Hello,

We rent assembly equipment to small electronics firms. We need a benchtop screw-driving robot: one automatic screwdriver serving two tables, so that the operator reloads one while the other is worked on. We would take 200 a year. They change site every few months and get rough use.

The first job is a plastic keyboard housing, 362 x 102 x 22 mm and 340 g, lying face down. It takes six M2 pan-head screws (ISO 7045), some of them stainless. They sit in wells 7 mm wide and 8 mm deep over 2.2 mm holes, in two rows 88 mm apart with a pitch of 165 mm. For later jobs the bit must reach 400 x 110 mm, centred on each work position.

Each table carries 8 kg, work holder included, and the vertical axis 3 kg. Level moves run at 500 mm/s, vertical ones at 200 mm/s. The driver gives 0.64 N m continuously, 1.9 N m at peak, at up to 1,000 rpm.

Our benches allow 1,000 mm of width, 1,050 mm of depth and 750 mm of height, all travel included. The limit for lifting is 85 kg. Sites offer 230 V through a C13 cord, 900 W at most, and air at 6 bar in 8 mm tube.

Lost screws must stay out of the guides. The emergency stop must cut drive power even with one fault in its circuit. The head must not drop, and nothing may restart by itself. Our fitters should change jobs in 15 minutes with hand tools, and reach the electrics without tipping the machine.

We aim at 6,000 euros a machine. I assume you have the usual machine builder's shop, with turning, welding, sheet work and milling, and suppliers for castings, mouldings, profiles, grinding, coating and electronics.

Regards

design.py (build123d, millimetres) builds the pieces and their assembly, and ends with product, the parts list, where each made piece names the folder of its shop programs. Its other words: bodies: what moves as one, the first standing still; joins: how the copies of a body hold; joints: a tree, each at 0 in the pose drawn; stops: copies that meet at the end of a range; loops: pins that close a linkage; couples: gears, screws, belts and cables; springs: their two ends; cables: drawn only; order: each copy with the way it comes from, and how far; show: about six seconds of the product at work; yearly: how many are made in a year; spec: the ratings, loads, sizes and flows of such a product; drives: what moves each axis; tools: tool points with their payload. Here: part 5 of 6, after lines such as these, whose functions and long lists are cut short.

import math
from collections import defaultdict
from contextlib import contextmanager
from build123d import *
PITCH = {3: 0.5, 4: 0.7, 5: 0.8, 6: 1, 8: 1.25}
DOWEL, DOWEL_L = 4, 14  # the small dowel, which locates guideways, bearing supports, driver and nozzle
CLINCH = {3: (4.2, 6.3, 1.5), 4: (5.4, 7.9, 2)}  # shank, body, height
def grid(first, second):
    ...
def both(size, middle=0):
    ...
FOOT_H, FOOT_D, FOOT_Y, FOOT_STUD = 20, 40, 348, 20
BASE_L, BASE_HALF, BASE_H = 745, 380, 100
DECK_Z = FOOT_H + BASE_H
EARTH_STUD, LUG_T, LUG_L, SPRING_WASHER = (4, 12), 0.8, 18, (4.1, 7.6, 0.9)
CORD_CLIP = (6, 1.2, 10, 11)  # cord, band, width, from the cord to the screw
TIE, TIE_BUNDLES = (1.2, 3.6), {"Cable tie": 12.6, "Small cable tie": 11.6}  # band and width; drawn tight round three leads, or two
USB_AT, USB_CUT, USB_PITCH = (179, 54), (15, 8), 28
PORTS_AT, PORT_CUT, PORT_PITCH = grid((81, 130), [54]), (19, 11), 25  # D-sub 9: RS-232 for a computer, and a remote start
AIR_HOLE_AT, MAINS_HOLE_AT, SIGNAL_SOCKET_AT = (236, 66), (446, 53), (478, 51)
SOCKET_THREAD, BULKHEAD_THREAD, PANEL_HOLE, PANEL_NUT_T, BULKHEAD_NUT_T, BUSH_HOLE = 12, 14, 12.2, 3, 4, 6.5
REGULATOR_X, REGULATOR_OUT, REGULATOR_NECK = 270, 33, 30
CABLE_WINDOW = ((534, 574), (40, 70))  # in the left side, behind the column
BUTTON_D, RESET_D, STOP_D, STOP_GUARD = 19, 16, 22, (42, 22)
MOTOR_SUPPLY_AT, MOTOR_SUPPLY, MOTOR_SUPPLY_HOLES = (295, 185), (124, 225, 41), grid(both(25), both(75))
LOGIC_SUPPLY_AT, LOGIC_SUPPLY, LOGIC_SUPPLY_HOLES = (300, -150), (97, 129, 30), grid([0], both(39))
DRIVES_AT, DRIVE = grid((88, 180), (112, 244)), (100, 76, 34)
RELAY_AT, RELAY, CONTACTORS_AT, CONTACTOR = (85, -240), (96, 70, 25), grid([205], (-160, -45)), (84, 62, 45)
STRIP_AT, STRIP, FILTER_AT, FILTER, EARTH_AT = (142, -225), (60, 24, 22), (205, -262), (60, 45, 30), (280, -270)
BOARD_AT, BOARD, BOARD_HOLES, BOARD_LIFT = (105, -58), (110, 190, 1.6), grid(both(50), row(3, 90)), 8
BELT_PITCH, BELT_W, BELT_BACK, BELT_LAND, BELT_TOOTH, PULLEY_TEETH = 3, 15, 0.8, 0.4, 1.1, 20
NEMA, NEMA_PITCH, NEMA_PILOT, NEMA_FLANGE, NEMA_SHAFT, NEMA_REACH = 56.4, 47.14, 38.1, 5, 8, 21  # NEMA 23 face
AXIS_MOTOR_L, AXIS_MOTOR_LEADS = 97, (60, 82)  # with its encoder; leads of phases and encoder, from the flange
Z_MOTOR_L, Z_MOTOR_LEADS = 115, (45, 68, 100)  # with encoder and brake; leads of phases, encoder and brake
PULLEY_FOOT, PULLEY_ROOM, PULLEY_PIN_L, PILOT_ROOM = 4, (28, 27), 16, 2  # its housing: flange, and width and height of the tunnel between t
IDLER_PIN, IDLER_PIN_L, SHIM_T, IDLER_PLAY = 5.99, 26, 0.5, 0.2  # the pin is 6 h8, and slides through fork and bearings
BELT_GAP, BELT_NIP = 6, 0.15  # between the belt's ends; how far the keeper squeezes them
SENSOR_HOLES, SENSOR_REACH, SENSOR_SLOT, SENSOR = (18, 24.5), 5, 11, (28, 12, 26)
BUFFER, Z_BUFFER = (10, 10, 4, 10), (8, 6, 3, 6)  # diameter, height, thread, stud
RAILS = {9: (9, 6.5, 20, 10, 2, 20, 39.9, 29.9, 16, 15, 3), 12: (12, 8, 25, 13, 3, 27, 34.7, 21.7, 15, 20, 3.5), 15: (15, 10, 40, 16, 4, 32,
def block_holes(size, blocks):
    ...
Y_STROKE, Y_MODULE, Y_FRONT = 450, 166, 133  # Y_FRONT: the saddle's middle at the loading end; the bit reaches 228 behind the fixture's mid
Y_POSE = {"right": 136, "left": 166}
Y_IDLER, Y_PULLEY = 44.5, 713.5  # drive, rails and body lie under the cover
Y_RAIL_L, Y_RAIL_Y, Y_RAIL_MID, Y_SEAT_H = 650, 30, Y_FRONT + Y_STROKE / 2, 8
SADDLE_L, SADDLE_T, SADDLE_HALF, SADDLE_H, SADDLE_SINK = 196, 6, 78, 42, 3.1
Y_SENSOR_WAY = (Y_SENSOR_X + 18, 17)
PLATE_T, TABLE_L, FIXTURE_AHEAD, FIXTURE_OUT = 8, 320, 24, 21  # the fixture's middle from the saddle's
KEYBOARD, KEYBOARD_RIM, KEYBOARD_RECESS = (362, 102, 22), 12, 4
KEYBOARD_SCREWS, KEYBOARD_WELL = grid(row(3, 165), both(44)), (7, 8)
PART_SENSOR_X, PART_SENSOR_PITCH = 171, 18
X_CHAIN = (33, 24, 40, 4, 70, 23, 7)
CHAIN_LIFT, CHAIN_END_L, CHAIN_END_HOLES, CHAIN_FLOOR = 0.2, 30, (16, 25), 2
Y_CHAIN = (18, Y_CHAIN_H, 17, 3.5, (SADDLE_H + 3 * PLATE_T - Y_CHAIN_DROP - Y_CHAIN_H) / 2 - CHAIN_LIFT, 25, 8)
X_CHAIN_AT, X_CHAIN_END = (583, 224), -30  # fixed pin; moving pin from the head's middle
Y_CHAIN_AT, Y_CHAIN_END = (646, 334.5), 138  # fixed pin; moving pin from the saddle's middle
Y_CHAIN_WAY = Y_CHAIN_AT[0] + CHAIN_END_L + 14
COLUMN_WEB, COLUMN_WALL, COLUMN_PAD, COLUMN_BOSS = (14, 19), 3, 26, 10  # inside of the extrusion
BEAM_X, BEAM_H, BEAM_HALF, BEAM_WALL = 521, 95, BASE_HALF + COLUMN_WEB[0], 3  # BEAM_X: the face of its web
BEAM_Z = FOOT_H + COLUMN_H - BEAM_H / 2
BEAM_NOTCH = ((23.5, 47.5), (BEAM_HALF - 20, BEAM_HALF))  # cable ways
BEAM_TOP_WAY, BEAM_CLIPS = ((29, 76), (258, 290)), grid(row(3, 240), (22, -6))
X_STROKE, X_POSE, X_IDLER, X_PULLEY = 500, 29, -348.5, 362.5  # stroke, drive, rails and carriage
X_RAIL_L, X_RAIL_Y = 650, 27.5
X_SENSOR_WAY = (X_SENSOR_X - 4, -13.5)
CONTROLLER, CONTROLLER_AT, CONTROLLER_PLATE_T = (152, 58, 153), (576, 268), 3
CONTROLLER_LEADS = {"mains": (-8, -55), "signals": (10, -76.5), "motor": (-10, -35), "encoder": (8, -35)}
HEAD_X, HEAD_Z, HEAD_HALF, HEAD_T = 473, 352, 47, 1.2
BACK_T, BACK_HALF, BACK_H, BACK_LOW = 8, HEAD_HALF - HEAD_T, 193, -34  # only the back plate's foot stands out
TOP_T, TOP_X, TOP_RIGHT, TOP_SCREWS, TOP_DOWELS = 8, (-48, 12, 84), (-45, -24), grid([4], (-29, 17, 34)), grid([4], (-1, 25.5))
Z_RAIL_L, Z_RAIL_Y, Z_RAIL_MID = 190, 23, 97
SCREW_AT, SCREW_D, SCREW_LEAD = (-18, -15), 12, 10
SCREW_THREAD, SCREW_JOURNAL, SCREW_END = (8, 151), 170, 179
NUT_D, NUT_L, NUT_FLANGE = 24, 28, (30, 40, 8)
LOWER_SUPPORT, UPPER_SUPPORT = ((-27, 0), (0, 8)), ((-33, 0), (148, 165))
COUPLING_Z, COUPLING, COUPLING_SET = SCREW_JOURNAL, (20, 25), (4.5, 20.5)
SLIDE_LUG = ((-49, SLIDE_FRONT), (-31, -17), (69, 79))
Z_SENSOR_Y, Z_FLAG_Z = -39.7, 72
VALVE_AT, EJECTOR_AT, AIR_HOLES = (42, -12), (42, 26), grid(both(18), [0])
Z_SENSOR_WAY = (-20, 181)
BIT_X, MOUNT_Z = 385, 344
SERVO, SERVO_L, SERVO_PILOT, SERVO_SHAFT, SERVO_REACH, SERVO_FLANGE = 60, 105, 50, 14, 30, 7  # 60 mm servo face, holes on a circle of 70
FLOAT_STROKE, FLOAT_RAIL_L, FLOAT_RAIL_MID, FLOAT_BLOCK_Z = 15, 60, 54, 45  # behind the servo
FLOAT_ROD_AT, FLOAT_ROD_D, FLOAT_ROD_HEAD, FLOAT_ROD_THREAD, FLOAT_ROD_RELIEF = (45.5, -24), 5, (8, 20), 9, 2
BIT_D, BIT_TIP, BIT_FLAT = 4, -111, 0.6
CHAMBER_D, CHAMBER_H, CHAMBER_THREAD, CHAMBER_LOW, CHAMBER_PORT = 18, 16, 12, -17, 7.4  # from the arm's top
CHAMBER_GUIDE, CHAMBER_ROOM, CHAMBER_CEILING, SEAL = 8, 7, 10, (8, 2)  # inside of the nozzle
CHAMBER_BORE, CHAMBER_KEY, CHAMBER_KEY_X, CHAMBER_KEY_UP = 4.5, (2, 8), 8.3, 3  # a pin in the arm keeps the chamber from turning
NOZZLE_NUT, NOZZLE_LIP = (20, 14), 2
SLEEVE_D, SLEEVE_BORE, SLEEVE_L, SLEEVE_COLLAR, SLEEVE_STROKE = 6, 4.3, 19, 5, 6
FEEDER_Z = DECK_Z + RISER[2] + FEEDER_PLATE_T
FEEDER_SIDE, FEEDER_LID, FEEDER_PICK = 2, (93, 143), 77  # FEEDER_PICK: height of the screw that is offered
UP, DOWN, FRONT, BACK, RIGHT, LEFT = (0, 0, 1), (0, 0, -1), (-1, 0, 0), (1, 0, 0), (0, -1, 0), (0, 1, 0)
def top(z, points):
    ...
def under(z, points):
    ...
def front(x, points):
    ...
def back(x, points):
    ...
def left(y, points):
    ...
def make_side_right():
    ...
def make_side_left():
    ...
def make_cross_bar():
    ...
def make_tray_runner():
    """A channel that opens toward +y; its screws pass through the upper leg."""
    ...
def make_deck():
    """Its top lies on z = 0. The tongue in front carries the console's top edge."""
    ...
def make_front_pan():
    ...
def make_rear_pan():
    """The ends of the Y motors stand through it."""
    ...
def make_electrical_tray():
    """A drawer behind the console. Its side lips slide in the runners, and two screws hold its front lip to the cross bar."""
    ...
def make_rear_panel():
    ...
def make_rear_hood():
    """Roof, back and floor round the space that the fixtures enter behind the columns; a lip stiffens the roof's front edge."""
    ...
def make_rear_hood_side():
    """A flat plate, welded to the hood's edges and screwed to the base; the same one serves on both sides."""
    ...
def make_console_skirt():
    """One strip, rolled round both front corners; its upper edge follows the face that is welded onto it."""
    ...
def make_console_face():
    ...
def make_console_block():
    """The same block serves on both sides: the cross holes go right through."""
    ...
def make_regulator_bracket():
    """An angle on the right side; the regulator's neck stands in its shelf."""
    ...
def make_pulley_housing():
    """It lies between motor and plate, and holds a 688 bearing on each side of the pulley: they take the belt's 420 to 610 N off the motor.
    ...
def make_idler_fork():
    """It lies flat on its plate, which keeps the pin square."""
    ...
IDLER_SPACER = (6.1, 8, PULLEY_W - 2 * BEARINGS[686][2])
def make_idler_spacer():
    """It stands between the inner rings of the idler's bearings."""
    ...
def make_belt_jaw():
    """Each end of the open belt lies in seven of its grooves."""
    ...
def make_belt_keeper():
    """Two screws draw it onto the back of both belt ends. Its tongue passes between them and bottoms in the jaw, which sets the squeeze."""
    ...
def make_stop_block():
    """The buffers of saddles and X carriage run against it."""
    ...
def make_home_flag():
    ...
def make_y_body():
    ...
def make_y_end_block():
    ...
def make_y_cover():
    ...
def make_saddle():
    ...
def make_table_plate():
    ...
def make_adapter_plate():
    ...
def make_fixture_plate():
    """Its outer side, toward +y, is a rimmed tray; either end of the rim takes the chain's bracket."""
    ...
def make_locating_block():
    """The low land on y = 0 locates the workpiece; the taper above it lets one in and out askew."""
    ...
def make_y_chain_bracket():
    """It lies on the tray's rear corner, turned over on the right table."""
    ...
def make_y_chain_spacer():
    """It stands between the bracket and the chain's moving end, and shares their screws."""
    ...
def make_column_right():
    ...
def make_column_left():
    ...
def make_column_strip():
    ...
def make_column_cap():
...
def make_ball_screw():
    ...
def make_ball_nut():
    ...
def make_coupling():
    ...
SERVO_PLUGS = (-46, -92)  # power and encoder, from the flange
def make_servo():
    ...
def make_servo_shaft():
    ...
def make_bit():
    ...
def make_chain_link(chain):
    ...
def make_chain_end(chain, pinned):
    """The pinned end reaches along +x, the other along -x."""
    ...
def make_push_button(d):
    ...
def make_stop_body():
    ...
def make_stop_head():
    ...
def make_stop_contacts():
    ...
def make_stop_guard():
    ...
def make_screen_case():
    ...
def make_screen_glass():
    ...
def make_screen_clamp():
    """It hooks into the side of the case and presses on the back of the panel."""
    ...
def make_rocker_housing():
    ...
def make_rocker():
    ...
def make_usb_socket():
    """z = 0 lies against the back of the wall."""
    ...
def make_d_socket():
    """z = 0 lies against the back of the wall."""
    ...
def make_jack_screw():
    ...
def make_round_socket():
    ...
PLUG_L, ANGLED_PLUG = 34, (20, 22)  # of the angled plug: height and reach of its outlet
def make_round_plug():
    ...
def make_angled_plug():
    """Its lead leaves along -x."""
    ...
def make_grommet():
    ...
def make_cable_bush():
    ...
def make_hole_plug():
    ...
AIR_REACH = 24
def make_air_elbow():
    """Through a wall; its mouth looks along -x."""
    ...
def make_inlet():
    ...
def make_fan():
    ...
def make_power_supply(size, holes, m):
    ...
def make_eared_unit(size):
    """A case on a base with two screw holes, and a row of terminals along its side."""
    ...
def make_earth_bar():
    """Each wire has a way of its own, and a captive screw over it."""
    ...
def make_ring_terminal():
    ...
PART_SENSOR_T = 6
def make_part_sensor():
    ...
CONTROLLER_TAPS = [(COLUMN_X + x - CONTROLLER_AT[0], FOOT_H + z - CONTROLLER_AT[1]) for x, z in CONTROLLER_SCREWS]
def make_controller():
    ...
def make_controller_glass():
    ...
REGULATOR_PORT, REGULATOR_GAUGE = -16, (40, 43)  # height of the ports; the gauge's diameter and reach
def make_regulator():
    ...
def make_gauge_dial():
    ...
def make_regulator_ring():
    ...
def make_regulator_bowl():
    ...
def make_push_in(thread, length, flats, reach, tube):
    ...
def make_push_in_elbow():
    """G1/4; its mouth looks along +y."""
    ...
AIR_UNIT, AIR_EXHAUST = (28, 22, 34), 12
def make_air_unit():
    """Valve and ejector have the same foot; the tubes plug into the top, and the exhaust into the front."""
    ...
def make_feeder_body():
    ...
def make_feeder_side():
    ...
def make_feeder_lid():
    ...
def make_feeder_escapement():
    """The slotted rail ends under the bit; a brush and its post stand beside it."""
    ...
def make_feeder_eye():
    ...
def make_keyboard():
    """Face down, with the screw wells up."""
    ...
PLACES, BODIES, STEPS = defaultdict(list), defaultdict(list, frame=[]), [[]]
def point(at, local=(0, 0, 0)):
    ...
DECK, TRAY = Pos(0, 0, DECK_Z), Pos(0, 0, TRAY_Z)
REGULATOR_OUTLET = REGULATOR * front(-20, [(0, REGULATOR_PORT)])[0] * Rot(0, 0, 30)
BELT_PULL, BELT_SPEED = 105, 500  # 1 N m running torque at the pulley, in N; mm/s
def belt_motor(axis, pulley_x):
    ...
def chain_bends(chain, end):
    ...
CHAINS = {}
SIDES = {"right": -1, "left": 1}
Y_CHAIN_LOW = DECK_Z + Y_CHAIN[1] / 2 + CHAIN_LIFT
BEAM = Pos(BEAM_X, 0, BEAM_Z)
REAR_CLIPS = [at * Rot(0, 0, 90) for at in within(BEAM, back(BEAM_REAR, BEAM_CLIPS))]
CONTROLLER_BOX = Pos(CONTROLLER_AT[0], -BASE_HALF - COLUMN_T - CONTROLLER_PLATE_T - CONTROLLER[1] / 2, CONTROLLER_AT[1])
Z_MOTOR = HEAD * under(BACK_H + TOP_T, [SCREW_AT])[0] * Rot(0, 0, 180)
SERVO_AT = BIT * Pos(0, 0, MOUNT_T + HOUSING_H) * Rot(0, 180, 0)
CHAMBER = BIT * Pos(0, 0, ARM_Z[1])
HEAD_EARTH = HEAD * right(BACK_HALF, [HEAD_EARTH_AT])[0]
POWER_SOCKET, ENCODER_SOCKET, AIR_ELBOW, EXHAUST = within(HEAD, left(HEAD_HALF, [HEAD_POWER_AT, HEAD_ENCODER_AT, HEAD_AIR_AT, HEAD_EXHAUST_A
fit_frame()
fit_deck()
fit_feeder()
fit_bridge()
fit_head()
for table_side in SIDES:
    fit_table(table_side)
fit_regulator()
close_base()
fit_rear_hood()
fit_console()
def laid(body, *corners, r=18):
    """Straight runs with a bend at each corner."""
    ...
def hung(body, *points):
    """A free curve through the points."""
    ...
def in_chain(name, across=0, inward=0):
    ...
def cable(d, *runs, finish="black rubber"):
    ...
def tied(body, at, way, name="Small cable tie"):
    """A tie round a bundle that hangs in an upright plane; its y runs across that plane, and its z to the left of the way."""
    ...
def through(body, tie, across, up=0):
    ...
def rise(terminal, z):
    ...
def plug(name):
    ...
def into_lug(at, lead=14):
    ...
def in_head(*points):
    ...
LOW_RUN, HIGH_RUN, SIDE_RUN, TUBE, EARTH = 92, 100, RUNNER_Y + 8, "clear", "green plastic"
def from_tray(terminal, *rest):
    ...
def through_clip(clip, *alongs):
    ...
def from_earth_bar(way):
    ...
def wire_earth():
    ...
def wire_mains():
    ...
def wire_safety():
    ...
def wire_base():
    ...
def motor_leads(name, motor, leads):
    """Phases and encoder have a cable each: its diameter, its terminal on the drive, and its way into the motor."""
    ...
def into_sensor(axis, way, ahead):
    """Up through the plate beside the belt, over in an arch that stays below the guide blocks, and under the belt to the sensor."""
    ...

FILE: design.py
def wire_y_axis(side):
    sign, body, pose = SIDES[side], f"{side} table", Y_POSE[side]
    y, out = sign * Y_MODULE, sign * Y_CHAIN_AT[1]
    for d, start, end in motor_leads(f"{side} Y", belt_motor(DECK * Pos(0, y, 0), Y_PULLEY) * Rot(0, 0, 90 * sign), AXIS_MOTOR_LEADS):
        cable(d, laid("frame", *from_tray(start, (670, sign * 70, end[0][2] + 30), (Y_PULLEY - 20, sign * 75, end[0][2] + 8), *end)))
    cable(2.5, laid("frame", *from_tray(plug(f"{side} home"), *into_sensor(DECK * Pos(0, y, 0), Y_SENSOR_WAY, -16)), r=10))
    low, high, z = Y_CHAIN_LOW, Y_CHAIN_LOW + 2 * Y_CHAIN[4], DECK_Z + SADDLE_H + 2 * PLATE_T - PART_SENSOR_T / 2
    rear, fore = (pose + FIXTURE_AHEAD + x for x in (PART_SENSOR_X, -PART_SENSOR_X))
    edge, turn = sign * (Y_MODULE + FIXTURE_OUT + PART_SENSOR_PITCH / 2 + 4), pose + Y_CHAIN_END + CHAIN_END_L + 22
    below = from_tray(plug(f"{side} table"), (620, sign * 240, LOW_RUN), (Y_CHAIN_WAY, out, LOW_RUN), (Y_CHAIN_WAY, out, low + 3), (Y_CHAIN_AT[0], out, low))
    cable(3, laid("frame", *below, r=9), in_chain(f"{side} Y"),
          laid(body, (pose + Y_CHAIN_END + 8, out, high), (turn, out, high), (turn, out - sign * 45, z), (rear, out - sign * 80, z), (rear, edge, z), r=12))
    beside = sign * (Y_MODULE + SADDLE_HALF + 12)
    cable(3, laid(body, (rear - 3, edge, z), (rear - 3, beside, z - 8), (fore, beside, z - 8), (fore, edge, z), r=10))


# Two rows in the column's channel: along x from the beam's notch, and outward from the base. Two layers in the X chain: across it, and toward its bend
IN_COLUMN = {"X phases": (3.2, 6.2), "Z phases": (9.4, 6.2), "air": (15.6, 6.2), "head": (21.3, 5.8),
             "X encoder": (6.3, 11.2), "Z encoder": (12.5, 11.2), "brake": (18.5, 11.2), "earth": (22, 11.8), "X home": (1.6, 11.8)}
IN_CHAIN = {"Z phases": (-11, -3.5), "air": (-3.7, -3.5), "servo": (3.7, -3.5), "servo encoder": (11, -3.5),
            "Z encoder": (-11, 3.5), "head": (-3.7, 3.5), "brake": (3.7, 3.5), "earth": (11, 3.5)}


def up_the_column(name, start):
    """Through the window in the left side and up the column's channel into the beam."""
    (along, out), z = IN_COLUMN[name], FOOT_H + sum(CABLE_WINDOW[1]) / 2
    x, y, z = BEAM_X + BEAM_NOTCH[0][0] + along, BASE_HALF + out, z + COLUMN_WEB[0] / 2 - out
    return [*start, (x, 300, z), (x, y, z), (x, y, BEAM_Z - 12)]


def to_head(d, name, start, *inside, finish="black rubber"):
    across, inward = IN_CHAIN[name]
    x, low, shelf = X_CHAIN_AT[0] + across, X_CHAIN_LOW + inward, X_CHAIN_LOW + 2 * X_CHAIN[4] - inward - HEAD_Z
    if name in IN_COLUMN:
        start = [*up_the_column(name, start), (x, BEAM_TOP_WAY[1][1] - 8, BEAM_Z + 22), (x, BEAM_TOP_WAY[1][0] + 14 + inward, low)]
    else:
        start = [*start, (x + 30, BEAM_TOP_WAY[1][1] + 4, low + 4), (x, BEAM_TOP_WAY[1][1] - 4, low + 4), (x, BEAM_TOP_WAY[1][0], low)]
    cable(d, laid("frame", *start, (x, X_CHAIN_AT[1], low)), in_chain("X", across, inward),
          laid("carriage", *in_head((x - HEAD_X, X_CHAIN_END + 8, shelf), (x - HEAD_X, 26 + across, shelf)), *inside), finish=finish)


def wire_bridge():
    axis = BEAM * X_AXIS
    for (d, start, end), name, below in zip(motor_leads("X", belt_motor(axis, X_PULLEY), AXIS_MOTOR_LEADS), ("X phases", "X encoder"), (12, 20)):
        cable(d, laid("frame", *up_the_column(name, from_tray(start)), (BEAM_X + 32, 300, BEAM_Z - below), (BEAM_X + 56, -240, BEAM_Z - below), (BEAM_X + 62, end[0][1], end[0][2]), *end))
    way = into_sensor(axis, X_SENSOR_WAY, 16)
    cable(2.5, laid("frame", *up_the_column("X home", from_tray(plug("X home"))), (BEAM_X + 20, 330, way[0][2]), *way, r=10))
    for (d, start, end), name in zip(motor_leads("Z", Z_MOTOR, Z_MOTOR_LEADS), ("Z phases", "Z encoder")):
        to_head(d, name, from_tray(start), (HEAD_X + 66, X_POSE + 12, end[0][2] + 8), *end)
    brake = [point(Z_MOTOR, (-NEMA / 2 - 2 - out, 0, -Z_MOTOR_LEADS[2])) for out in (24, 0)]
    to_head(3.5, "brake", from_tray(plug("brake")), (HEAD_X + 70, X_POSE + 26, brake[0][2]), *brake)
    to_head(3, "earth", [*from_earth_bar(4), (670, -240, 62), (670, 200, 62)], *in_head((50, 40, 244)), *into_lug(HEAD_EARTH, 22), finish=EARTH)
    ports, coil = BACK_H + TOP_T + AIR_UNIT[2] + 5, BACK_H + TOP_T + 12
    x, y = VALVE_AT
    to_head(5, "head", from_tray(plug("head")), *in_head((76, 20, ports + 14), (70, 8, coil + 4), (x + 8, 7, coil), (x + 8, y + AIR_UNIT[1] / 2, coil)))
    cable(3, laid("carriage", *in_head((x, y + AIR_UNIT[1] / 2, coil), (EJECTOR_AT[0], EJECTOR_AT[1] - AIR_UNIT[1] / 2, coil))))
    cable(2.5, laid("carriage", *in_head((x, y - AIR_UNIT[1] / 2, coil), (x, y - 24, coil), (x - 6, y - 24, Z_SENSOR_WAY[1]), (22, *Z_SENSOR_WAY), (-5, *Z_SENSOR_WAY),
                                          (-1.5, Z_SENSOR_Y + SENSOR[1] / 2, Z_SENSOR_WAY[1])), r=10))
    wall = (AIR_HOLE_AT[0], -BASE_HALF, FOOT_H + AIR_HOLE_AT[1])
    air = [point(REGULATOR_OUTLET, (0, 4, 14)), (wall[0], wall[1] - 5, wall[2]), (wall[0], -SIDE_RUN, wall[2]), (600, -SIDE_RUN, wall[2]), (600, 200, 56)]
    to_head(6, "air", air, *in_head((80, 16, ports + 44), (x + 7, y, ports + 46), (x + 7, y, ports - 15)), finish=TUBE)
    cable(6, laid("carriage", *in_head(*rise((x - 7, y, ports - 15), ports + 42), *rise((EJECTOR_AT[0] + 7, EJECTOR_AT[1], ports - 15), ports + 42)[::-1])), finish=TUBE)
    cable(6, laid("carriage", *in_head(*rise((EJECTOR_AT[0] - 7, EJECTOR_AT[1], ports - 15), ports + 22)), point(AIR_ELBOW, (0, 0, -30)), point(AIR_ELBOW, (0, 0, -4))), finish=TUBE)
    exhaust = [(EJECTOR_AT[0] - reach, EJECTOR_AT[1], BACK_H + TOP_T + AIR_EXHAUST) for reach in (6, 50)]
    cable(6, laid("carriage", *in_head(*exhaust), point(EXHAUST, (0, 0, -28)), point(EXHAUST, (0, 0, -4))), finish=TUBE)


def wire_servo():
    """Motor and encoder have a cable each, with a plug at the controller, at the head and at the servo."""
    ties = [tied("carriage", (304, 92, 563), (-5, -1, -4), "Cable tie"), tied("carriage", (249, 66, 497), (-2, -2, -6), "Cable tie"), tied("driver", (287, 40, 381), (6, -1, -1))]
    for k, (name, lead, socket, across) in enumerate((("servo", "motor", POWER_SOCKET, 3), ("servo encoder", "encoder", ENCODER_SOCKET, -3))):
        outlet = CONTROLLER_BOX * Pos(CONTROLLER[0] / 2 + 12, *CONTROLLER_LEADS[lead])
        loop = [(x - 6 * k, y + 3 * k, z) for x, y, z in ((726, -450, 245), (704, -444, 312), (664, -424, 375), (644, -388, 418))]
        clips = REAR_CLIPS[k::2]
        behind = [(642, -310, point(clips[0])[2] - CORD_CLIP[3]), *through_clip(clips[0], -24), *through_clip(clips[-1], 45)]
        to_head(6, name, [point(outlet), point(outlet, (40, 0, 0)), *loop, *behind], *in_head((60, 30, point(socket)[2] - HEAD_Z + 16 - 8 * k)), point(socket, (30, 0, -27)), point(socket, (0, 0, -28)), point(socket, (0, 0, -12)))
        mouth, end = [point(socket, (-ANGLED_PLUG[1] - out, 0, ANGLED_PLUG[0])) for out in (0, 8 + 6 * k)], point(SERVO_AT, (SERVO / 2 + 8, 0, SERVO_PLUGS[k] + 10))
        tail = [(316, 34, 381), (338, 30, 398), end] if k == 0 else [(312, 27, 383), (332, 26, 404), (334, 27, 440), (end[0] - 2, end[1], end[2] - 10), end]
        cable(6, hung("carriage", *mouth, (385, 96 + across, 612 + 3 * k), (345, 96 + across, 592)), through("carriage", ties[0], across, 1.7), through("carriage", ties[1], across, 1.7),
              hung("driver", (243, 56 + across, 451), (249, 48 + across, 417), (266, 43 + across, 391)), through("driver", ties[2], across), hung("driver", *tail))
    mouth = CHAMBER * left(CHAMBER_D / 2 - 1, [(0, CHAMBER_PORT)])[0]
    cable(6, hung("carriage", point(AIR_ELBOW, (-6, 0, AIR_REACH)), point(AIR_ELBOW, (-20, 0, AIR_REACH)), (440, 108, 616), (385, 104, 608), (343, 100, 594)),
          through("carriage", ties[0], 0, -3.4), through("carriage", ties[1], 0, -3.4),
          hung("driver", (246, 78, 440), (266, 98, 380), (297, 112, 322), (335, 110, 284), (368, 95, 270), point(mouth, (0, 0, 30)), point(mouth, (0, 0, 4))), finish=TUBE)


# Mains, 230 V 4 A: fused inlet, rocker, filter, terminal strip, both supplies.
# Earth: from the inlet to a bar on the frame, and from there to rear panel, deck, tray, console and head. Each lug has its own stud or screw and a spring washer, on bare metal.
# 24 V 4.5 A, logic supply, always on: motion board, safety relay, touch panel, sensors, valve, fan, feeder.
# 48 V 7.3 A, motor supply, through both contactors in series: four closed-loop drives of 5 A peak, 3 A a phase at the motor.
#   Each motor has a phase cable and a shielded encoder cable from its drive. X: up the left column. Z: on through the X chain.
# 230 V through both contactors in series: driver controller, 200 W; start, torque and fault go to the board.
#   The servo has a power cable and a shielded encoder cable, behind the beam and through the X chain to two sockets on the head. The power cable's earth core bonds servo and driver.
# Emergency stop: its two contacts run straight to the two channels of the safety relay, which drops both contactors in 30 ms. These cut the 48 V behind the supply's capacitors.
#   The relay closes again only on the reset button, and only if the mirror contacts of both contactors report open. The processor reads its state and has no part in it.
# Z brake, 24 V 0.17 A: fed through a third contact of the safety relay and switched by the board; its own cable runs from the plug "brake" to the Z motor.
# Inputs of the board: four home sensors, two part sensors a table (Y chains), vacuum switch (head cable), screw ready (feeder), drive alarm, remote start, seven buttons.
# Outputs of the board: step and direction to each drive, valve (head cable), brake, driver start; RS-232 to the touch panel and to the computer port.
# Air, 6 bar: regulator, left column, X chain, valve, ejector with filter and vacuum switch, nozzle.
CONTROLLER_TIES = [tied("frame", (535, -454, 43), BACK), tied("frame", (650, -454, 138), (1, 0, 3))]
wire_earth()
wire_mains()
wire_safety()
wire_base()
for table_side in SIDES:
    wire_y_axis(table_side)
wire_bridge()
wire_servo()


def work_cycle():
    now, frames = dict.fromkeys(CHAINS, 0), []

    def travel(goal):
        start = dict(now)
        count = max(math.ceil(abs(goal[name] - start[name]) / CHAINS[name][0][0] * 2.2) for name in goal)
        seconds = max(abs(goal[name] - start[name]) for name in goal) / BELT_SPEED * 2
        for k in range(1, count + 1):
            move = {}
            for name in goal:
                chain, end, links = CHAINS[name]
                now[name] = move[name] = round(start[name] + (goal[name] - start[name]) * k / count, 3)
                bends = zip(links[:-1], chain_bends(chain, end - now[name]), chain_bends(chain, end))
                move.update({body: round(bend - drawn, 3) for (body, _), bend, drawn in bends if body != "frame"})
            frames.append({"move": move, "seconds": round(seconds / count, 3), "steady": True})

    def stroke(*moves):
        frames.extend({"move": move, "seconds": 0.25} for move in moves)

    tip = MOUNT_Z + SLEEVE_Z - SLEEVE_L
    pick, touch = FEEDER_Z + FEEDER_PICK - tip, DECK_Z + SADDLE_H + 3 * PLATE_T + KEYBOARD[2] - KEYBOARD_WELL[1] - tip
    home = MOUNT_Z + BIT_TIP - tip - 0.6  # how far the sleeve gives until the screw is home
    row_y, (hole_x, _) = Y_MODULE + FIXTURE_OUT + KEYBOARD_SCREWS[0][1], KEYBOARD_SCREWS[-1]
    first, second = ({f"{side} Y": BIT_X - Y_POSE[side] - FIXTURE_AHEAD - x for side in SIDES} for x in (hole_x, 0))
    for turns, (fetch, carry) in enumerate(((first, {"X": -row_y - X_POSE, "left Y": second["left Y"] / 2}), ({"left Y": second["left Y"]}, {"X": row_y - X_POSE, "right Y": second["right Y"] / 1.5})), 1):
        travel({"X": -X_POSE, **fetch})
        stroke({"Z": pick}, {"Z": 10})
        travel(carry)
        stroke({"Z": touch}, {"Z": touch - home, "sleeve": home, "spindle": 1440 * turns - 720}, {"Z": touch - home - 3, "float": 3, "spindle": 1440 * turns},
               {"Z": touch - home, "float": 0}, {"Z": touch, "sleeve": 0}, {"Z": 10})
    return frames


# ================================================================ the product
EXTRUDED, PLATE, SHEET_ALUMINIUM = ("aluminium 6063-T6", "aluminium"), ("aluminium 6061-T6", "aluminium"), ("aluminium 5052-H32", "aluminium")
PAINTED, HEAD_PAINT, GALVANISED = ("steel DC01", "#e9e9e6 paint"), ("steel DC01", "#cfcfc6 paint"), ("galvanised steel DX51D", "zinc steel")
STAINLESS, TURNED, SPRING = ("stainless steel 304", "stainless steel"), ("stainless steel 303", "stainless steel"), ("stainless steel 304", "stainless steel")
LAMINATE, ACETAL, BLACKENED = ("phenolic laminate", "#c45f2a plastic"), ("acetal (POM)", "#e8dfb4 plastic"), ("steel C45", "blackened steel")
STANDARDS = {"Cap": "ISO4762", "Button": "ISO7380", "Countersunk": "ISO10642", "Set": "ISO4026"}
RAIL_GRAMS, G_PITCH = {9: (0.38, 16), 12: (0.65, 34), 15: (1.06, 59)}, 1.337  # a mm of rail, a block; pitch of G1/4
AXIS_MOTOR = "closed-loop stepper motor NEMA 23, 2 N m, 48 V 3 A, 1000-line encoder"
BRAKE_MOTOR = "closed-loop stepper motor NEMA 23, 1.2 N m, 48 V 3 A, 1000-line encoder, power-off brake 24 V"
SERVO_MOTOR = "AC servo motor 60 mm, 200 W, 0.64 N m, 17-bit encoder"
BALL_SCREW, THRUST_BEARING = "ball screw and nut 12 x 10, thread 143 long", "angular contact ball bearing 708, 8 x 22 x 7"
STOP_BUTTON, TOUCH_PANEL = "emergency stop button 22 mm, 28 mm head, twist release, 2 NC", "touch panel 4.3 inch, 24 V 3 W, RS-232"
MAINS_SWITCH, ROUND_CONNECTOR = "snap-in mains rocker switch 31 x 25, 2-pole, 230 V 16 A", "round connector 12 mm, 6 pins, front-mounted socket and plug"
DRIVER_CONTROLLER, SCREW_FEEDER = "servo screwdriver controller 230 V 200 W", "rail screw feeder for M1.4 to M3, 24 V 10 W"
BULKHEAD_ELBOW, D_SUB = "bulkhead push-in elbow M14 x 1 with nut, 6 mm tube", "D-sub panel socket, 9 pins, two M3 nuts 25 apart"
POWER_CONNECTOR = "round connector M12, S-coded, 3 poles and earth, 630 V 12 A, panel socket and angled plug"
ENCODER_CONNECTOR = "round connector M12, A-coded, 8 pins, shielded, panel socket and angled plug"
FILTER_REGULATOR = "air filter-regulator G1/4 with gauge, 0.5 to 8.5 bar"


def made(folder, stock, **more):
    return {"folder": folder, "material": stock[0], "finish": stock[1], **more}


def bought(name, material, finish, grams, **more):
    return {"bought": name, "material": material, "finish": finish, "grams": grams, **more}


def thread(male, d, start, end, pitch=None):
    return {"male": male, "d": d, "pitch": pitch or PITCH[d], "from": [0, 0, start], "to": [0, 0, end]}


def tapped_threads(places, d, depth, pitch=None):
    return [{"male": False, "d": d, "pitch": pitch or PITCH[d], "from": point(at), "to": point(at, (0, 0, -depth))} for at in places]


def rail_entry(size, length):
    return bought(f"profile rail and carriage miniature {size}, {'long' if size == 9 else 'standard'}, {length} long", "bearing steel", "ground steel", round(RAIL_GRAMS[size][0] * length))


def block_entry(size, length):
    holes = top(RAILS[size][3], block_holes(size, [(0, 0)]))
    return {**rail_entry(size, length), "grams": RAIL_GRAMS[size][1], "threads": tapped_threads(holes, 3, RAILS[size][10])}


def belt_entry(span):
    length = 2 * span + PULLEY_TEETH * BELT_PITCH - BELT_GAP
    return bought(f"timing belt HTD 3M, 15 wide, polyurethane on steel cords, 510 N, open, {length:g} long", "TPU", "black rubber", round(0.036 * length), flexible=True)


def chain_name(chain):
    return f"drag chain {chain[1]} x {chain[2]}, pitch {chain[0]}, bend radius {int(chain[4])}, with end brackets"


def copies(name, shape):
    return [at * shape for at in PLACES[name]]


if __name__ == "__main__":
    assembly = Compound(children=[
        *copies("Right side", make_side_right()),  # Right side
        *copies("Left side", make_side_left()),  # Left side
        *copies("Cross bar", make_cross_bar()),  # Cross bar
        *copies("Tray runner", make_tray_runner()),  # Tray runner
        *copies("Deck", make_deck()),  # Deck
        *copies("Front pan", make_front_pan()),  # Front pan
        *copies("Rear pan", make_rear_pan()),  # Rear pan
        *copies("Electrical tray", make_electrical_tray()),  # Electrical tray
        *copies("Rear panel", make_rear_panel()),  # Rear panel
        *copies("Rear hood", make_rear_hood()),  # Rear hood
        *copies("Rear hood side", make_rear_hood_side()),  # Rear hood side
        *copies("Console skirt", make_console_skirt()),  # Console skirt
        *copies("Console face", make_console_face()),  # Console face
        *copies("Console block", make_console_block()),  # Console block
        *copies("Regulator bracket", make_regulator_bracket()),  # Regulator bracket
        *copies("Pulley housing", make_pulley_housing()),  # Pulley housing
        *copies("Idler fork", make_idler_fork()),  # Idler fork
        *copies("Idler spacer", make_idler_spacer()),  # Idler spacer
        *copies("Belt jaw", make_belt_jaw()),  # Belt jaw
        *copies("Belt keeper", make_belt_keeper()),  # Belt keeper
        *copies("Stop block", make_stop_block()),  # Stop block
        *copies("Home flag", make_home_flag()),  # Home flag
        *copies("Y body", make_y_body()),  # Y body
        *copies("Y end block", make_y_end_block()),  # Y end block
        *copies("Y cover", make_y_cover()),  # Y cover
        *copies("Saddle", make_saddle()),  # Saddle
        *copies("Table plate", make_table_plate()),  # Table plate
        *copies("Adapter plate", make_adapter_plate()),  # Adapter plate
        *copies("Fixture plate", make_fixture_plate()),  # Fixture plate
        *copies("Locating block", make_locating_block()),  # Locating block
        *copies("Y chain bracket", make_y_chain_bracket()),  # Y chain bracket
        *copies("Y chain spacer", make_y_chain_spacer()),  # Y chain spacer
        *copies("Right column", make_column_right()),  # Right column
        *copies("Left column", make_column_left()),  # Left column
        *copies("Column strip", make_column_strip()),  # Column strip
        *copies("Column cap", make_column_cap()),  # Column cap
        *copies("Beam", make_beam()),  # Beam
        *copies("Beam cover", make_beam_cover()),  # Beam cover
        *copies("Cover spacer", make_cover_spacer()),  # Cover spacer
        *copies("Tension block", make_tension_block()),  # Tension block
        *copies("Motor hood", make_motor_hood()),  # Motor hood
        *copies("X carriage", make_x_carriage()),  # X carriage
        *copies("Controller bracket", make_controller_bracket()),  # Controller bracket
        *copies("Z back plate", make_z_back_plate()),  # Z back plate
        *copies("Z top plate", make_z_top_plate()),  # Z top plate
        *copies("Lower support", make_lower_support()),  # Lower support
        *copies("Upper support", make_upper_support()),  # Upper support
        *copies("Bearing retainer", make_bearing_retainer()),  # Bearing retainer
        *copies("Z slide", make_z_slide()),  # Z slide
        *copies("Head cover", make_head_cover()),  # Head cover
        *copies("Head roof", make_head_roof()),  # Head roof
        *copies("Right head side", make_head_side_right()),  # Right head side
        *copies("Left head side", make_head_side_left()),  # Left head side
        *copies("X chain bracket", make_x_chain_bracket()),  # X chain bracket
        *copies("Driver mount", make_driver_mount()),  # Driver mount
        *copies("Driver housing", make_driver_housing()),  # Driver housing
        *copies("Bit holder", make_bit_holder()),  # Bit holder
        *copies("Float rod", make_float_rod()),  # Float rod
        *copies("Float spring", make_float_spring()),  # Float spring
        *copies("Sleeve spring", make_sleeve_spring()),  # Sleeve spring
        *copies("Nozzle arm", make_nozzle_arm()),  # Nozzle arm
        *copies("Vacuum chamber", make_vacuum_chamber()),  # Vacuum chamber
        *copies("Nozzle nut", make_nozzle_nut()),  # Nozzle nut
        *copies("Nozzle sleeve", make_nozzle_sleeve()),  # Nozzle sleeve
        *copies("Feeder plate", make_feeder_plate()),  # Feeder plate
        *copies("Feeder riser", make_feeder_riser()),  # Feeder riser
        *copies("Motion board", make_motion_board()),  # Motion board
        *copies("Y rail", make_rail(12, Y_RAIL_L)),  # Y rail
        *copies("Y guide block", make_guide_block(12)),  # Y guide block
        *copies("X rail", make_rail(15, X_RAIL_L)),  # X rail
        *copies("X guide block", make_guide_block(15)),  # X guide block
        *copies("Z rail", make_rail(15, Z_RAIL_L)),  # Z rail
        *copies("Z guide block", make_guide_block(15)),  # Z guide block

        *copies("Float rail", make_rail(9, FLOAT_RAIL_L)),  # Float rail
        *copies("Float guide block", make_guide_block(9)),  # Float guide block
        *copies("Axis motor", make_stepper(AXIS_MOTOR_L, AXIS_MOTOR_LEADS)),  # Axis motor
        *copies("Axis motor shaft", make_stepper_shaft()),  # Axis motor shaft
        *copies("Z motor", make_stepper(Z_MOTOR_L, Z_MOTOR_LEADS)),  # Z motor
        *copies("Z motor shaft", make_stepper_shaft()),  # Z motor shaft
        *copies("Pulley", make_pulley()),  # Pulley
        *copies("Idler", make_idler()),  # Idler
        *copies("Right Y belt", make_belt(Y_PULLEY - Y_IDLER, Y_POSE["right"] - Y_IDLER)),  # Right Y belt
        *copies("Left Y belt", make_belt(Y_PULLEY - Y_IDLER, Y_POSE["left"] - Y_IDLER)),  # Left Y belt
        *copies("X belt", make_belt(X_PULLEY - X_IDLER, -X_POSE - X_IDLER)),  # X belt
        *copies("Bearing 686 inner ring", make_inner_ring(686)),  # Bearing 686 inner ring
        *copies("Bearing 686 outer ring", make_outer_ring(686)),  # Bearing 686 outer ring
        *copies("Bearing 688 inner ring", make_inner_ring(688)),  # Bearing 688 inner ring
        *copies("Bearing 688 outer ring", make_outer_ring(688)),  # Bearing 688 outer ring
        *copies("Bearing 708 inner ring", make_inner_ring(708)),  # Bearing 708 inner ring
        *copies("Bearing 708 outer ring", make_outer_ring(708)),  # Bearing 708 outer ring
        *copies("Idler shim", make_ring(*IDLER_SPACER[:2], SHIM_T)),  # Idler shim
        *copies("Bearing shim", make_ring(8.1, 12, 1)),  # Bearing shim
        *copies("Buffer", make_buffer(*BUFFER)),  # Buffer
        *copies("Z buffer", make_buffer(*Z_BUFFER)),  # Z buffer
        *copies("Cord clip", make_cord_clip()),  # Cord clip
        *copies("Cable tie", make_cable_tie(TIE_BUNDLES["Cable tie"])),  # Cable tie
        *copies("Small cable tie", make_cable_tie(TIE_BUNDLES["Small cable tie"])),  # Small cable tie
        *copies("Home sensor", make_home_sensor()),  # Home sensor
        *copies("Ball screw", make_ball_screw()),  # Ball screw
        *copies("Ball nut", make_ball_nut()),  # Ball nut
        *copies("Coupling", make_coupling()),  # Coupling
        *copies("Servo", make_servo()),  # Servo
        *copies("Servo shaft", make_servo_shaft()),  # Servo shaft
        *copies("Bit", make_bit()),  # Bit
        *copies("Bit seal", make_ring(BIT_D - 0.2, SEAL[0] + 0.1, SEAL[1])),  # Bit seal
        *copies("Nozzle fitting", make_push_in(5, 4, 12, 19, 6)),  # Nozzle fitting
        *copies("X chain link", make_chain_link(X_CHAIN)),  # X chain link
        *copies("X chain fixed end", make_chain_end(X_CHAIN, False)),  # X chain fixed end
        *copies("X chain moving end", make_chain_end(X_CHAIN, True)),  # X chain moving end
        *copies("Y chain link", make_chain_link(Y_CHAIN)),  # Y chain link
        *copies("Y chain fixed end", make_chain_end(Y_CHAIN, False)),  # Y chain fixed end
        *copies("Y chain moving end", make_chain_end(Y_CHAIN, True)),  # Y chain moving end
        *copies("Push button 19", make_push_button(BUTTON_D)),  # Push button 19
        *copies("Panel nut M19", make_nut(19, 22, PANEL_NUT_T)),  # Panel nut M19
        *copies("Push button 16", make_push_button(RESET_D)),  # Push button 16
        *copies("Panel nut M16", make_nut(16, 19, PANEL_NUT_T)),  # Panel nut M16
        *copies("Stop body", make_stop_body()),  # Stop body
        *copies("Stop head", make_stop_head()),  # Stop head
        *copies("Stop nut", make_ring(STOP_D, 29, 6)),  # Stop nut
        *copies("Stop contacts", make_stop_contacts()),  # Stop contacts
        *copies("Stop guard", make_stop_guard()),  # Stop guard
        *copies("Touch panel", make_screen_case()),  # Touch panel
        *copies("Touch panel glass", make_screen_glass()),  # Touch panel glass
        *copies("Touch panel clamp", make_screen_clamp()),  # Touch panel clamp
        *copies("Mains switch", make_rocker_housing()),  # Mains switch
        *copies("Mains switch rocker", make_rocker()),  # Mains switch rocker
        *copies("USB socket", make_usb_socket()),  # USB socket
        *copies("D-sub socket", make_d_socket()),  # D-sub socket
        *copies("Jack screw", make_jack_screw()),  # Jack screw
        *copies("Round socket", make_round_socket()),  # Round socket
        *copies("Round plug", make_round_plug()),  # Round plug
        *copies("Panel nut M12", make_nut(12, 15, PANEL_NUT_T)),  # Panel nut M12
        *copies("Grommet", make_grommet()),  # Grommet
        *copies("Cable bush", make_cable_bush()),  # Cable bush
        *copies("Hole plug", make_hole_plug()),  # Hole plug
        *copies("Power socket", make_round_socket()),  # Power socket
        *copies("Power plug", make_angled_plug()),  # Power plug
        *copies("Encoder socket", make_round_socket()),  # Encoder socket
        *copies("Encoder plug", make_angled_plug()),  # Encoder plug
        *copies("Air elbow", make_air_elbow()),  # Air elbow
        *copies("Air elbow nut", make_nut(BULKHEAD_THREAD, 17, BULKHEAD_NUT_T)),  # Air elbow nut
        *copies("Mains inlet", make_inlet()),  # Mains inlet
        *copies("Fan", make_fan()),  # Fan
        *copies("Motor supply", make_power_supply(MOTOR_SUPPLY, MOTOR_SUPPLY_HOLES, 4)),  # Motor supply
        *copies("Logic supply", make_power_supply(LOGIC_SUPPLY, LOGIC_SUPPLY_HOLES, 3)),  # Logic supply
        *copies("Stepper drive", make_eared_unit(DRIVE)),  # Stepper drive
        *copies("Terminal strip", make_eared_unit(STRIP)),  # Terminal strip
        *copies("Safety relay", make_eared_unit(RELAY)),  # Safety relay
        *copies("Contactor", make_eared_unit(CONTACTOR)),  # Contactor
        *copies("Mains filter", make_eared_unit(FILTER)),  # Mains filter
        *copies("Earth bar", make_earth_bar()),  # Earth bar
        *copies("Earth terminal", make_ring_terminal()),  # Earth terminal
        *copies("Part sensor", make_part_sensor()),  # Part sensor
        *copies("Driver controller", make_controller()),  # Driver controller
        *copies("Driver controller glass", make_controller_glass()),  # Driver controller glass
        *copies("Regulator", make_regulator()),  # Regulator
        *copies("Regulator dial", make_gauge_dial()),  # Regulator dial
        *copies("Regulator bowl", make_regulator_bowl()),  # Regulator bowl
        *copies("Regulator ring", make_regulator_ring()),  # Regulator ring
        *copies("Outlet elbow", make_push_in_elbow()),  # Outlet elbow
        *copies("Inlet fitting", make_push_in(13.2, 8, 17, 18, 8)),  # Inlet fitting
        *copies("Air valve", make_air_unit()),  # Air valve
        *copies("Ejector", make_air_unit()),  # Ejector
        *copies("Feeder", make_feeder_body()),  # Feeder
        *copies("Feeder side", make_feeder_side()),  # Feeder side
        *copies("Feeder lid", make_feeder_lid()),  # Feeder lid
        *copies("Feeder escapement", make_feeder_escapement()),  # Feeder escapement
        *copies("Feeder eye", make_feeder_eye()),  # Feeder eye
        *copies("Keyboard", make_keyboard()),  # Keyboard
        *copies("Foot", make_foot()),  # Foot
        *copies("Idler pin", make_dowel(IDLER_PIN, IDLER_PIN_L)),  # Idler pin
        *copies("Pulley pin", make_dowel(NEMA_SHAFT, PULLEY_PIN_L)),  # Pulley pin
        *copies("Dowel 6x20", make_dowel(6, 20)),  # Dowel 6x20
        *copies("Dowel 4x14", make_dowel(DOWEL, DOWEL_L)),  # Dowel 4x14
        *copies("Dowel 2x8", make_dowel(*CHAMBER_KEY)),  # Dowel 2x8
        *copies("Earth stud", make_stud(*EARTH_STUD)),  # Earth stud
        *copies("Spring washer M4", make_ring(*SPRING_WASHER)),  # Spring washer M4
        *copies("Nut M3", make_nut(3, 5.5, 2.4)),  # Nut M3
        *copies("Nut M4", make_nut(4, 7, 3.2)),  # Nut M4
        *copies("Lock nut M8x1", make_nut(8, 13, 4)),  # Lock nut M8x1
        *copies("Clinch nut M3", make_clinch_nut(3)),  # Clinch nut M3
        *copies("Clinch nut M4", make_clinch_nut(4)),  # Clinch nut M4
        *copies("Standoff M3x8", make_ring(3, CLINCH[3][0], BOARD_LIFT)),  # Standoff M3x8
        *copies("Button screw M3x5", make_button_screw(3, 5)),  # Button screw M3x5
        *copies("Button screw M3x6", make_button_screw(3, 6)),  # Button screw M3x6
        *copies("Button screw M3x8", make_button_screw(3, 8)),  # Button screw M3x8
        *copies("Button screw M3x10", make_button_screw(3, 10)),  # Button screw M3x10
        *copies("Button screw M3x12", make_button_screw(3, 12)),  # Button screw M3x12
        *copies("Button screw M3x16", make_button_screw(3, 16)),  # Button screw M3x16
        *copies("Button screw M4x6", make_button_screw(4, 6)),  # Button screw M4x6
        *copies("Button screw M4x8", make_button_screw(4, 8)),  # Button screw M4x8
        *copies("Button screw M4x10", make_button_screw(4, 10)),  # Button screw M4x10
        *copies("Button screw M4x16", make_button_screw(4, 16)),  # Button screw M4x16
        *copies("Button screw M4x20", make_button_screw(4, 20)),  # Button screw M4x20
        *copies("Button screw M4x30", make_button_screw(4, 30)),  # Button screw M4x30
        *copies("Cap screw M3x5", make_cap_screw(3, 5)),  # Cap screw M3x5
        *copies("Cap screw M3x6", make_cap_screw(3, 6)),  # Cap screw M3x6
        *copies("Cap screw M3x8", make_cap_screw(3, 8)),  # Cap screw M3x8
        *copies("Cap screw M3x10", make_cap_screw(3, 10)),  # Cap screw M3x10
        *copies("Cap screw M3x12", make_cap_screw(3, 12)),  # Cap screw M3x12
        *copies("Cap screw M4x12", make_cap_screw(4, 12)),  # Cap screw M4x12
        *copies("Cap screw M4x16", make_cap_screw(4, 16)),  # Cap screw M4x16
        *copies("Cap screw M4x20", make_cap_screw(4, 20)),  # Cap screw M4x20
        *copies("Cap screw M4x25", make_cap_screw(4, 25)),  # Cap screw M4x25
        *copies("Cap screw M4x30", make_cap_screw(4, 30)),  # Cap screw M4x30
        *copies("Cap screw M5x16", make_cap_screw(5, 16)),  # Cap screw M5x16
        *copies("Cap screw M5x25", make_cap_screw(5, 25)),  # Cap screw M5x25
        *copies("Cap screw M8x30", make_cap_screw(8, 30)),  # Cap screw M8x30
        *copies("Countersunk screw M3x8", make_flat_screw(3, 8)),  # Countersunk screw M3x8
        *copies("Countersunk screw M4x16", make_flat_screw(4, 16)),  # Countersunk screw M4x16
        *copies("Countersunk screw M5x16", make_flat_screw(5, 16)),  # Countersunk screw M5x16
        *copies("Countersunk screw M5x20", make_flat_screw(5, 20)),  # Countersunk screw M5x20
        *copies("Countersunk screw M6x20", make_flat_screw(6, 20)),  # Countersunk screw M6x20
        *copies("Set screw M3x4", make_set_screw(3, 4)),  # Set screw M3x4
        *copies("Set screw M4x4", make_set_screw(4, 4)),  # Set screw M4x4
        *copies("Set screw M4x6", make_set_screw(4, 6)),  # Set screw M4x6
        *copies("Set screw M5x6", make_set_screw(5, 6)),  # Set screw M5x6
    ])

product = {
    "name": "Benchtop screw-driving robot with two tables",
    "yearly": 200,
    "pieces": {
        "Right side": made("side_right", EXTRUDED),
        "Left side": made("side_left", EXTRUDED),
        "Cross bar": made("cross_bar", PLATE),
        "Tray runner": made("tray_runner", EXTRUDED),
        "Deck": made("deck", PLATE),
        "Front pan": made("front_pan", GALVANISED),
        "Rear pan": made("rear_pan", GALVANISED),
        "Electrical tray": made("electrical_tray", SHEET_ALUMINIUM),
        "Rear panel": made("rear_panel", PAINTED),
        "Rear hood": made("rear_hood", SHEET_ALUMINIUM),
        "Rear hood side": made("rear_hood_side", SHEET_ALUMINIUM),
        "Console skirt": made("console_skirt", PAINTED),
        "Console face": made("console_face", PAINTED),
        "Console block": made("console_block", PLATE),
        "Regulator bracket": made("regulator_bracket", STAINLESS),
        "Pulley housing": made("pulley_housing", PLATE),
        "Idler fork": made("idler_fork", PLATE),
        "Idler spacer": made("idler_spacer", TURNED),
        "Belt jaw": made("belt_jaw", PLATE),
        "Belt keeper": made("belt_keeper", PLATE),
        "Stop block": made("stop_block", PLATE),
        "Home flag": made("home_flag", STAINLESS),
        "Y body": made("y_body", EXTRUDED),
        "Y end block": made("y_end_block", PLATE),
        "Y cover": made("y_cover", SHEET_ALUMINIUM),
        "Saddle": made("saddle", EXTRUDED),
        "Table plate": made("table_plate", PLATE),
        "Adapter plate": made("adapter_plate", LAMINATE),
        "Fixture plate": made("fixture_plate", LAMINATE),
        "Locating block": made("locating_block", ACETAL),
        "Y chain bracket": made("y_chain_bracket", STAINLESS),
        "Y chain spacer": made("y_chain_spacer", PLATE),
        "Right column": made("column_right", EXTRUDED),
        "Left column": made("column_left", EXTRUDED),
        "Column strip": made("column_strip", PLATE),
        "Column cap": made("column_cap", PLATE),
        "Beam": made("beam", EXTRUDED),
        "Beam cover": made("beam_cover", EXTRUDED),
        "Cover spacer": made("cover_spacer", PLATE),
        "Tension block": made("tension_block", PLATE),
        "Motor hood": made("motor_hood", STAINLESS),
        "X carriage": made("x_carriage", PLATE),
        "Controller bracket": made("controller_bracket", PLATE),
        "Z back plate": made("z_back_plate", PLATE),
        "Z top plate": made("z_top_plate", PLATE),
        "Lower support": made("lower_support", PLATE),
        "Upper support": made("upper_support", PLATE),
        "Bearing retainer": made("bearing_retainer", PLATE),
        "Z slide": made("z_slide", PLATE, threads=tapped_threads(top(SLIDE_LUG[2][1], [ROD_IN_HEAD]), 4, 10)),
        "Head cover": made("head_cover", HEAD_PAINT),
        "Head roof": made("head_roof", HEAD_PAINT),
        "Right head side": made("head_side_right", HEAD_PAINT),
        "Left head side": made("head_side_left", HEAD_PAINT),
        "X chain bracket": made("x_chain_bracket", STAINLESS),
        "Driver mount": made("driver_mount", PLATE),
        "Driver housing": made("driver_housing", PLATE),
        "Bit holder": made("bit_holder", BLACKENED),
        "Float rod": made("float_rod", TURNED, threads=[thread(True, 4, FLOAT_ROD_L + FLOAT_ROD_RELIEF, FLOAT_ROD_L + FLOAT_ROD_THREAD)]),
        "Float spring": made("float_spring", SPRING),
        "Sleeve spring": made("sleeve_spring", SPRING),
        "Nozzle arm": made("nozzle_arm", PLATE),
        "Vacuum chamber": made("vacuum_chamber", PLATE, threads=[thread(True, CHAMBER_THREAD, CHAMBER_LOW, -4, 1)]),
        "Nozzle nut": made("nozzle_nut", BLACKENED, threads=[thread(False, CHAMBER_THREAD, 0, NOZZLE_LIP - NOZZLE_NUT[1], 1)]),
        "Nozzle sleeve": made("nozzle_sleeve", TURNED),
        "Feeder plate": made("feeder_plate", PLATE),
        "Feeder riser": made("feeder_riser", PLATE),
        "Motion board": made("motion_board", ("FR4", "green plastic")),
        "Y rail": rail_entry(12, Y_RAIL_L),
        "Y guide block": block_entry(12, Y_RAIL_L),
        "X rail": rail_entry(15, X_RAIL_L),
        "X guide block": block_entry(15, X_RAIL_L),
        "Z rail": rail_entry(15, Z_RAIL_L),
        "Z guide block": block_entry(15, Z_RAIL_L),
        "Float rail": rail_entry(9, FLOAT_RAIL_L),
        "Float guide block": block_entry(9, FLOAT_RAIL_L),
        "Axis motor": bought(AXIS_MOTOR, "laminated steel", "black paint", 1150),
        "Axis motor shaft": bought(AXIS_MOTOR, "stainless steel 303", "ground steel", 28),
        "Z motor": bought(BRAKE_MOTOR, "laminated steel", "black paint", 1300),
        "Z motor shaft": bought(BRAKE_MOTOR, "stainless steel 303", "ground steel", 28),
        "Pulley": bought("timing pulley HTD 3M, 20 teeth, 15 mm belt, bore 8", "aluminium 6061", "aluminium", 13, threads=tapped_threads(PULLEY_SET, 4, 4.5)),
        "Idler": bought("flanged timing idler HTD 3M, 20 teeth, 15 mm belt, for two 686 bearings", "aluminium 6061", "aluminium", 6),
        "Right Y belt": belt_entry(Y_PULLEY - Y_IDLER),
        "Left Y belt": belt_entry(Y_PULLEY - Y_IDLER),
        "X belt": belt_entry(X_PULLEY - X_IDLER),
        "Bearing 686 inner ring": {"bought": "BEARING 686"},
        "Bearing 686 outer ring": {"bought": "BEARING 686"},
        "Bearing 688 inner ring": {"bought": "BEARING 688"},
        "Bearing 688 outer ring": {"bought": "BEARING 688"},
        "Bearing 708 inner ring": bought(THRUST_BEARING, "bearing steel", "ground steel", 3.5),
        "Bearing 708 outer ring": bought(THRUST_BEARING, "bearing steel", "ground steel", 8.5),
        "Idler shim": bought("shim washer 6 x 8 x 0.5", "steel", "bright steel", 0.08),
        "Bearing shim": bought("shim washer 8 x 12 x 1", "steel", "bright steel", 0.5),
        "Buffer": bought("rubber bump stop 10 x 10, one stud M4 x 10", "rubber", "black rubber", 2.4, threads=[thread(True, BUFFER[2], 0, -BUFFER[3])]),
        "Z buffer": bought("rubber bump stop 8 x 6, one stud M3 x 6", "rubber", "black rubber", 1, threads=[thread(True, Z_BUFFER[2], 0, -Z_BUFFER[3])]),
        "Cord clip": bought("nylon cord clamp for a 6 mm cord, one screw M4", "PA6", "black plastic", 0.65),
        "Cable tie": bought("cable tie 3.6 x 140, nylon, 180 N", "PA6", "black plastic", 0.35, flexible=True),
        "Small cable tie": bought("cable tie 3.6 x 100, nylon, 180 N", "PA6", "black plastic", 0.3, flexible=True),
        "Home sensor": bought("slotted optical sensor, 5 mm gap, 24 V NPN", "PBT", "black plastic", 4),
        "Ball screw": bought(BALL_SCREW, "bearing steel", "bright steel", 142, threads=[thread(True, 8, UPPER_SUPPORT[1][1], SCREW_JOURNAL, 1), thread(True, SCREW_D, *SCREW_THREAD, SCREW_LEAD)]),
        "Ball nut": bought(BALL_SCREW, "bearing steel", "grey steel", 105, threads=[thread(False, SCREW_D, NUT_FLANGE[2] - NUT_L, NUT_FLANGE[2], SCREW_LEAD)]),
        "Coupling": bought("flexible disc coupling 20 x 25, bores 6 and 8, set screws, 1.5 N m", "aluminium 7075", "aluminium", 16, threads=tapped_threads(front(-COUPLING[0] / 2, grid([0], COUPLING_SET)), 4, 6)),
        "Servo": bought(SERVO_MOTOR, "aluminium", "black paint", 1000),
        "Servo shaft": bought(SERVO_MOTOR, "steel C45", "ground steel", 105),
        "Bit": bought("screwdriver bit PH0, 4 mm shank, 93 long", "tool steel", "bright steel", 8),
        "Bit seal": bought("rotary lip seal 4 x 8 x 2 NBR", "rubber NBR", "black rubber", 0.15),
        "Nozzle fitting": bought("push-in pneumatic fitting M5, 6 mm tube, straight, 10 bar", "brass", "nickel", 10.8, threads=[thread(True, 5, 0, -4)]),
        "X chain link": bought(chain_name(X_CHAIN), "PA6-GF30", "black plastic", 9),
        "X chain fixed end": bought(chain_name(X_CHAIN), "PA6-GF30", "black plastic", 8),
        "X chain moving end": bought(chain_name(X_CHAIN), "PA6-GF30", "black plastic", 8),
        "Y chain link": bought(chain_name(Y_CHAIN), "PA6-GF30", "black plastic", 2.2),
        "Y chain fixed end": bought(chain_name(Y_CHAIN), "PA6-GF30", "black plastic", 2.5),
        "Y chain moving end": bought(chain_name(Y_CHAIN), "PA6-GF30", "black plastic", 2.5),
        "Push button 19": bought("metal push button 19 mm with nut, momentary, 24 V 2 A", "stainless steel 304", "stainless steel", 25, threads=[thread(True, 19, 0, -16, 1)]),
        "Panel nut M19": bought("metal push button 19 mm with nut, momentary, 24 V 2 A", "brass", "nickel", 3.5, threads=[thread(False, 19, 0, 3, 1)]),
        "Push button 16": bought("metal push button 16 mm with nut, momentary, 24 V 2 A", "stainless steel 304", "stainless steel", 18, threads=[thread(True, 16, 0, -16, 1)]),
        "Panel nut M16": bought("metal push button 16 mm with nut, momentary, 24 V 2 A", "brass", "nickel", 2.8, threads=[thread(False, 16, 0, 3, 1)]),
        "Stop body": bought(STOP_BUTTON, "PA6", "black plastic", 14, threads=[thread(True, STOP_D, 0, -13, 1.5)]),
        "Stop head": bought(STOP_BUTTON, "PA6", "#d0202a plastic", 12),
        "Stop nut": bought(STOP_BUTTON, "PA6", "grey plastic", 2, threads=[thread(False, STOP_D, 0, 6, 1.5)]),
        "Stop contacts": bought(STOP_BUTTON, "PA6", "grey plastic", 28),
        "Stop guard": bought("guard collar for a 22 mm emergency stop", "ABS", "#f08a1e plastic", 10),
        "Touch panel": bought(TOUCH_PANEL, "ABS", "#c9cbcd plastic", 270),
        "Touch panel glass": bought(TOUCH_PANEL, "glass", "#e4e9ee plastic", 14),
        "Touch panel clamp": bought(TOUCH_PANEL, "steel", "zinc steel", 6),
        "Mains switch": bought(MAINS_SWITCH, "PA6", "black plastic", 11),
        "Mains switch rocker": bought(MAINS_SWITCH, "PC", "#8c1c24 plastic", 3),
        "USB socket": bought("USB type A panel socket, two M3 nuts 28 apart", "PVC", "black plastic", 9, threads=tapped_threads(top(0, grid(both(USB_PITCH / 2), [0])), 3, 6)),
        "D-sub socket": bought(D_SUB, "steel", "nickel", 9, threads=tapped_threads(top(0, grid(both(PORT_PITCH / 2), [0])), 3, 5)),
        "Jack screw": bought("jack screw M3 x 7 for a D-sub socket", "brass", "nickel", 0.8, threads=[thread(True, 3, 0, -7)]),
        "Round socket": bought(ROUND_CONNECTOR, "zinc alloy", "nickel", 9, threads=[thread(True, SOCKET_THREAD, 0, -12, 1)]),
        "Round plug": bought(ROUND_CONNECTOR, "zinc alloy", "nickel", 13),
        "Panel nut M12": bought("panel nut M12 x 1, 15 across flats", "brass", "nickel", 2, threads=[thread(False, 12, 0, 3, 1)]),
        "Grommet": bought("push-in rubber grommet, 12 mm hole, 8 mm bore", "rubber", "black rubber", 1, flexible=True),
        "Cable bush": bought("snap bushing for a 6.5 mm hole, 4.4 mm bore", "PA6", "black plastic", 0.2, flexible=True),
        "Hole plug": bought("snap-in plug for a 19 mm hole", "LDPE", "black plastic", 1, flexible=True),
        "Power socket": bought(POWER_CONNECTOR, "zinc alloy", "nickel", 9, threads=[thread(True, SOCKET_THREAD, 0, -12, 1), thread(True, SOCKET_THREAD, 2, 7, 1)]),
        "Power plug": bought(POWER_CONNECTOR, "PA6", "black plastic", 9, threads=[thread(False, SOCKET_THREAD, 2.5, 7, 1)]),
        "Encoder socket": bought(ENCODER_CONNECTOR, "zinc alloy", "nickel", 9, threads=[thread(True, SOCKET_THREAD, 0, -12, 1), thread(True, SOCKET_THREAD, 2, 7, 1)]),
        "Encoder plug": bought(ENCODER_CONNECTOR, "PA6", "black plastic", 9, threads=[thread(False, SOCKET_THREAD, 2.5, 7, 1)]),
        "Air elbow": bought(BULKHEAD_ELBOW, "PBT", "black plastic", 10, threads=[thread(True, BULKHEAD_THREAD, 0, -8, 1)]),
        "Air elbow nut": bought(BULKHEAD_ELBOW, "brass", "nickel", 3.3, threads=[thread(False, BULKHEAD_THREAD, 0, BULKHEAD_NUT_T, 1)]),
        "Mains inlet": bought("mains inlet IEC C14 with 5 A fuse, flanged, 250 V", "PA6", "black plastic", 18),
        "Fan": bought("case fan 60 x 25, 24 V 2 W", "PBT", "black plastic", 64),
        "Motor supply": bought("switching power supply 230 V to 48 V, 350 W", "aluminium", "aluminium", 980, threads=tapped_threads(under(0, MOTOR_SUPPLY_HOLES), 4, 5)),
        "Logic supply": bought("switching power supply 230 V to 24 V, 108 W", "aluminium", "aluminium", 340, threads=tapped_threads(under(0, LOGIC_SUPPLY_HOLES), 3, 4)),
        "Stepper drive": bought("closed-loop stepper drive 48 V 5 A, step and direction", "aluminium", "black paint", 280),
        "Terminal strip": bought("covered barrier terminal block, 6 poles, 600 V 25 A", "PC", "black plastic", 45),
        "Safety relay": bought("emergency stop safety relay 24 V 2 W, two channels with cross-fault detection, monitored reset, 3 NO and 1 NC, 6 A", "PC", "grey plastic", 190),
        "Contactor": bought("contactor, 3 poles and a mirror contact, 250 V 25 A, 48 V DC 20 A, coil 24 V 3 W with suppressor", "PC", "grey plastic", 250),
        "Mains filter": bought("mains filter 250 V 6 A", "steel", "zinc steel", 140),
        "Earth bar": bought("earth bar, 6 ways to 4 mm2, with captive locking screws", "brass", "brass", 48),
        "Earth terminal": bought("crimp ring terminal M4, 1.5 mm2", "copper", "tin", 1.2),
        "Part sensor": bought("reflective optical sensor, 30 mm range, 24 V NPN", "ABS", "black plastic", 4),
        "Driver controller": bought(DRIVER_CONTROLLER, "steel", "black paint", 1300, threads=tapped_threads(left(CONTROLLER[1] / 2, CONTROLLER_TAPS), 3, 6)),
        "Driver controller glass": bought(DRIVER_CONTROLLER, "glass", "#3c4458 plastic", 5),
        "Regulator": bought(FILTER_REGULATOR, "die-cast aluminium", "black paint", 190, threads=[thread(True, REGULATOR_NECK, 0, 11, 1.5), thread(False, 34, -36, -44, 1.5), *tapped_threads(front(-20, [(0, REGULATOR_PORT)]) + back(20, [(0, REGULATOR_PORT)]), 13.2, 9, G_PITCH)]),
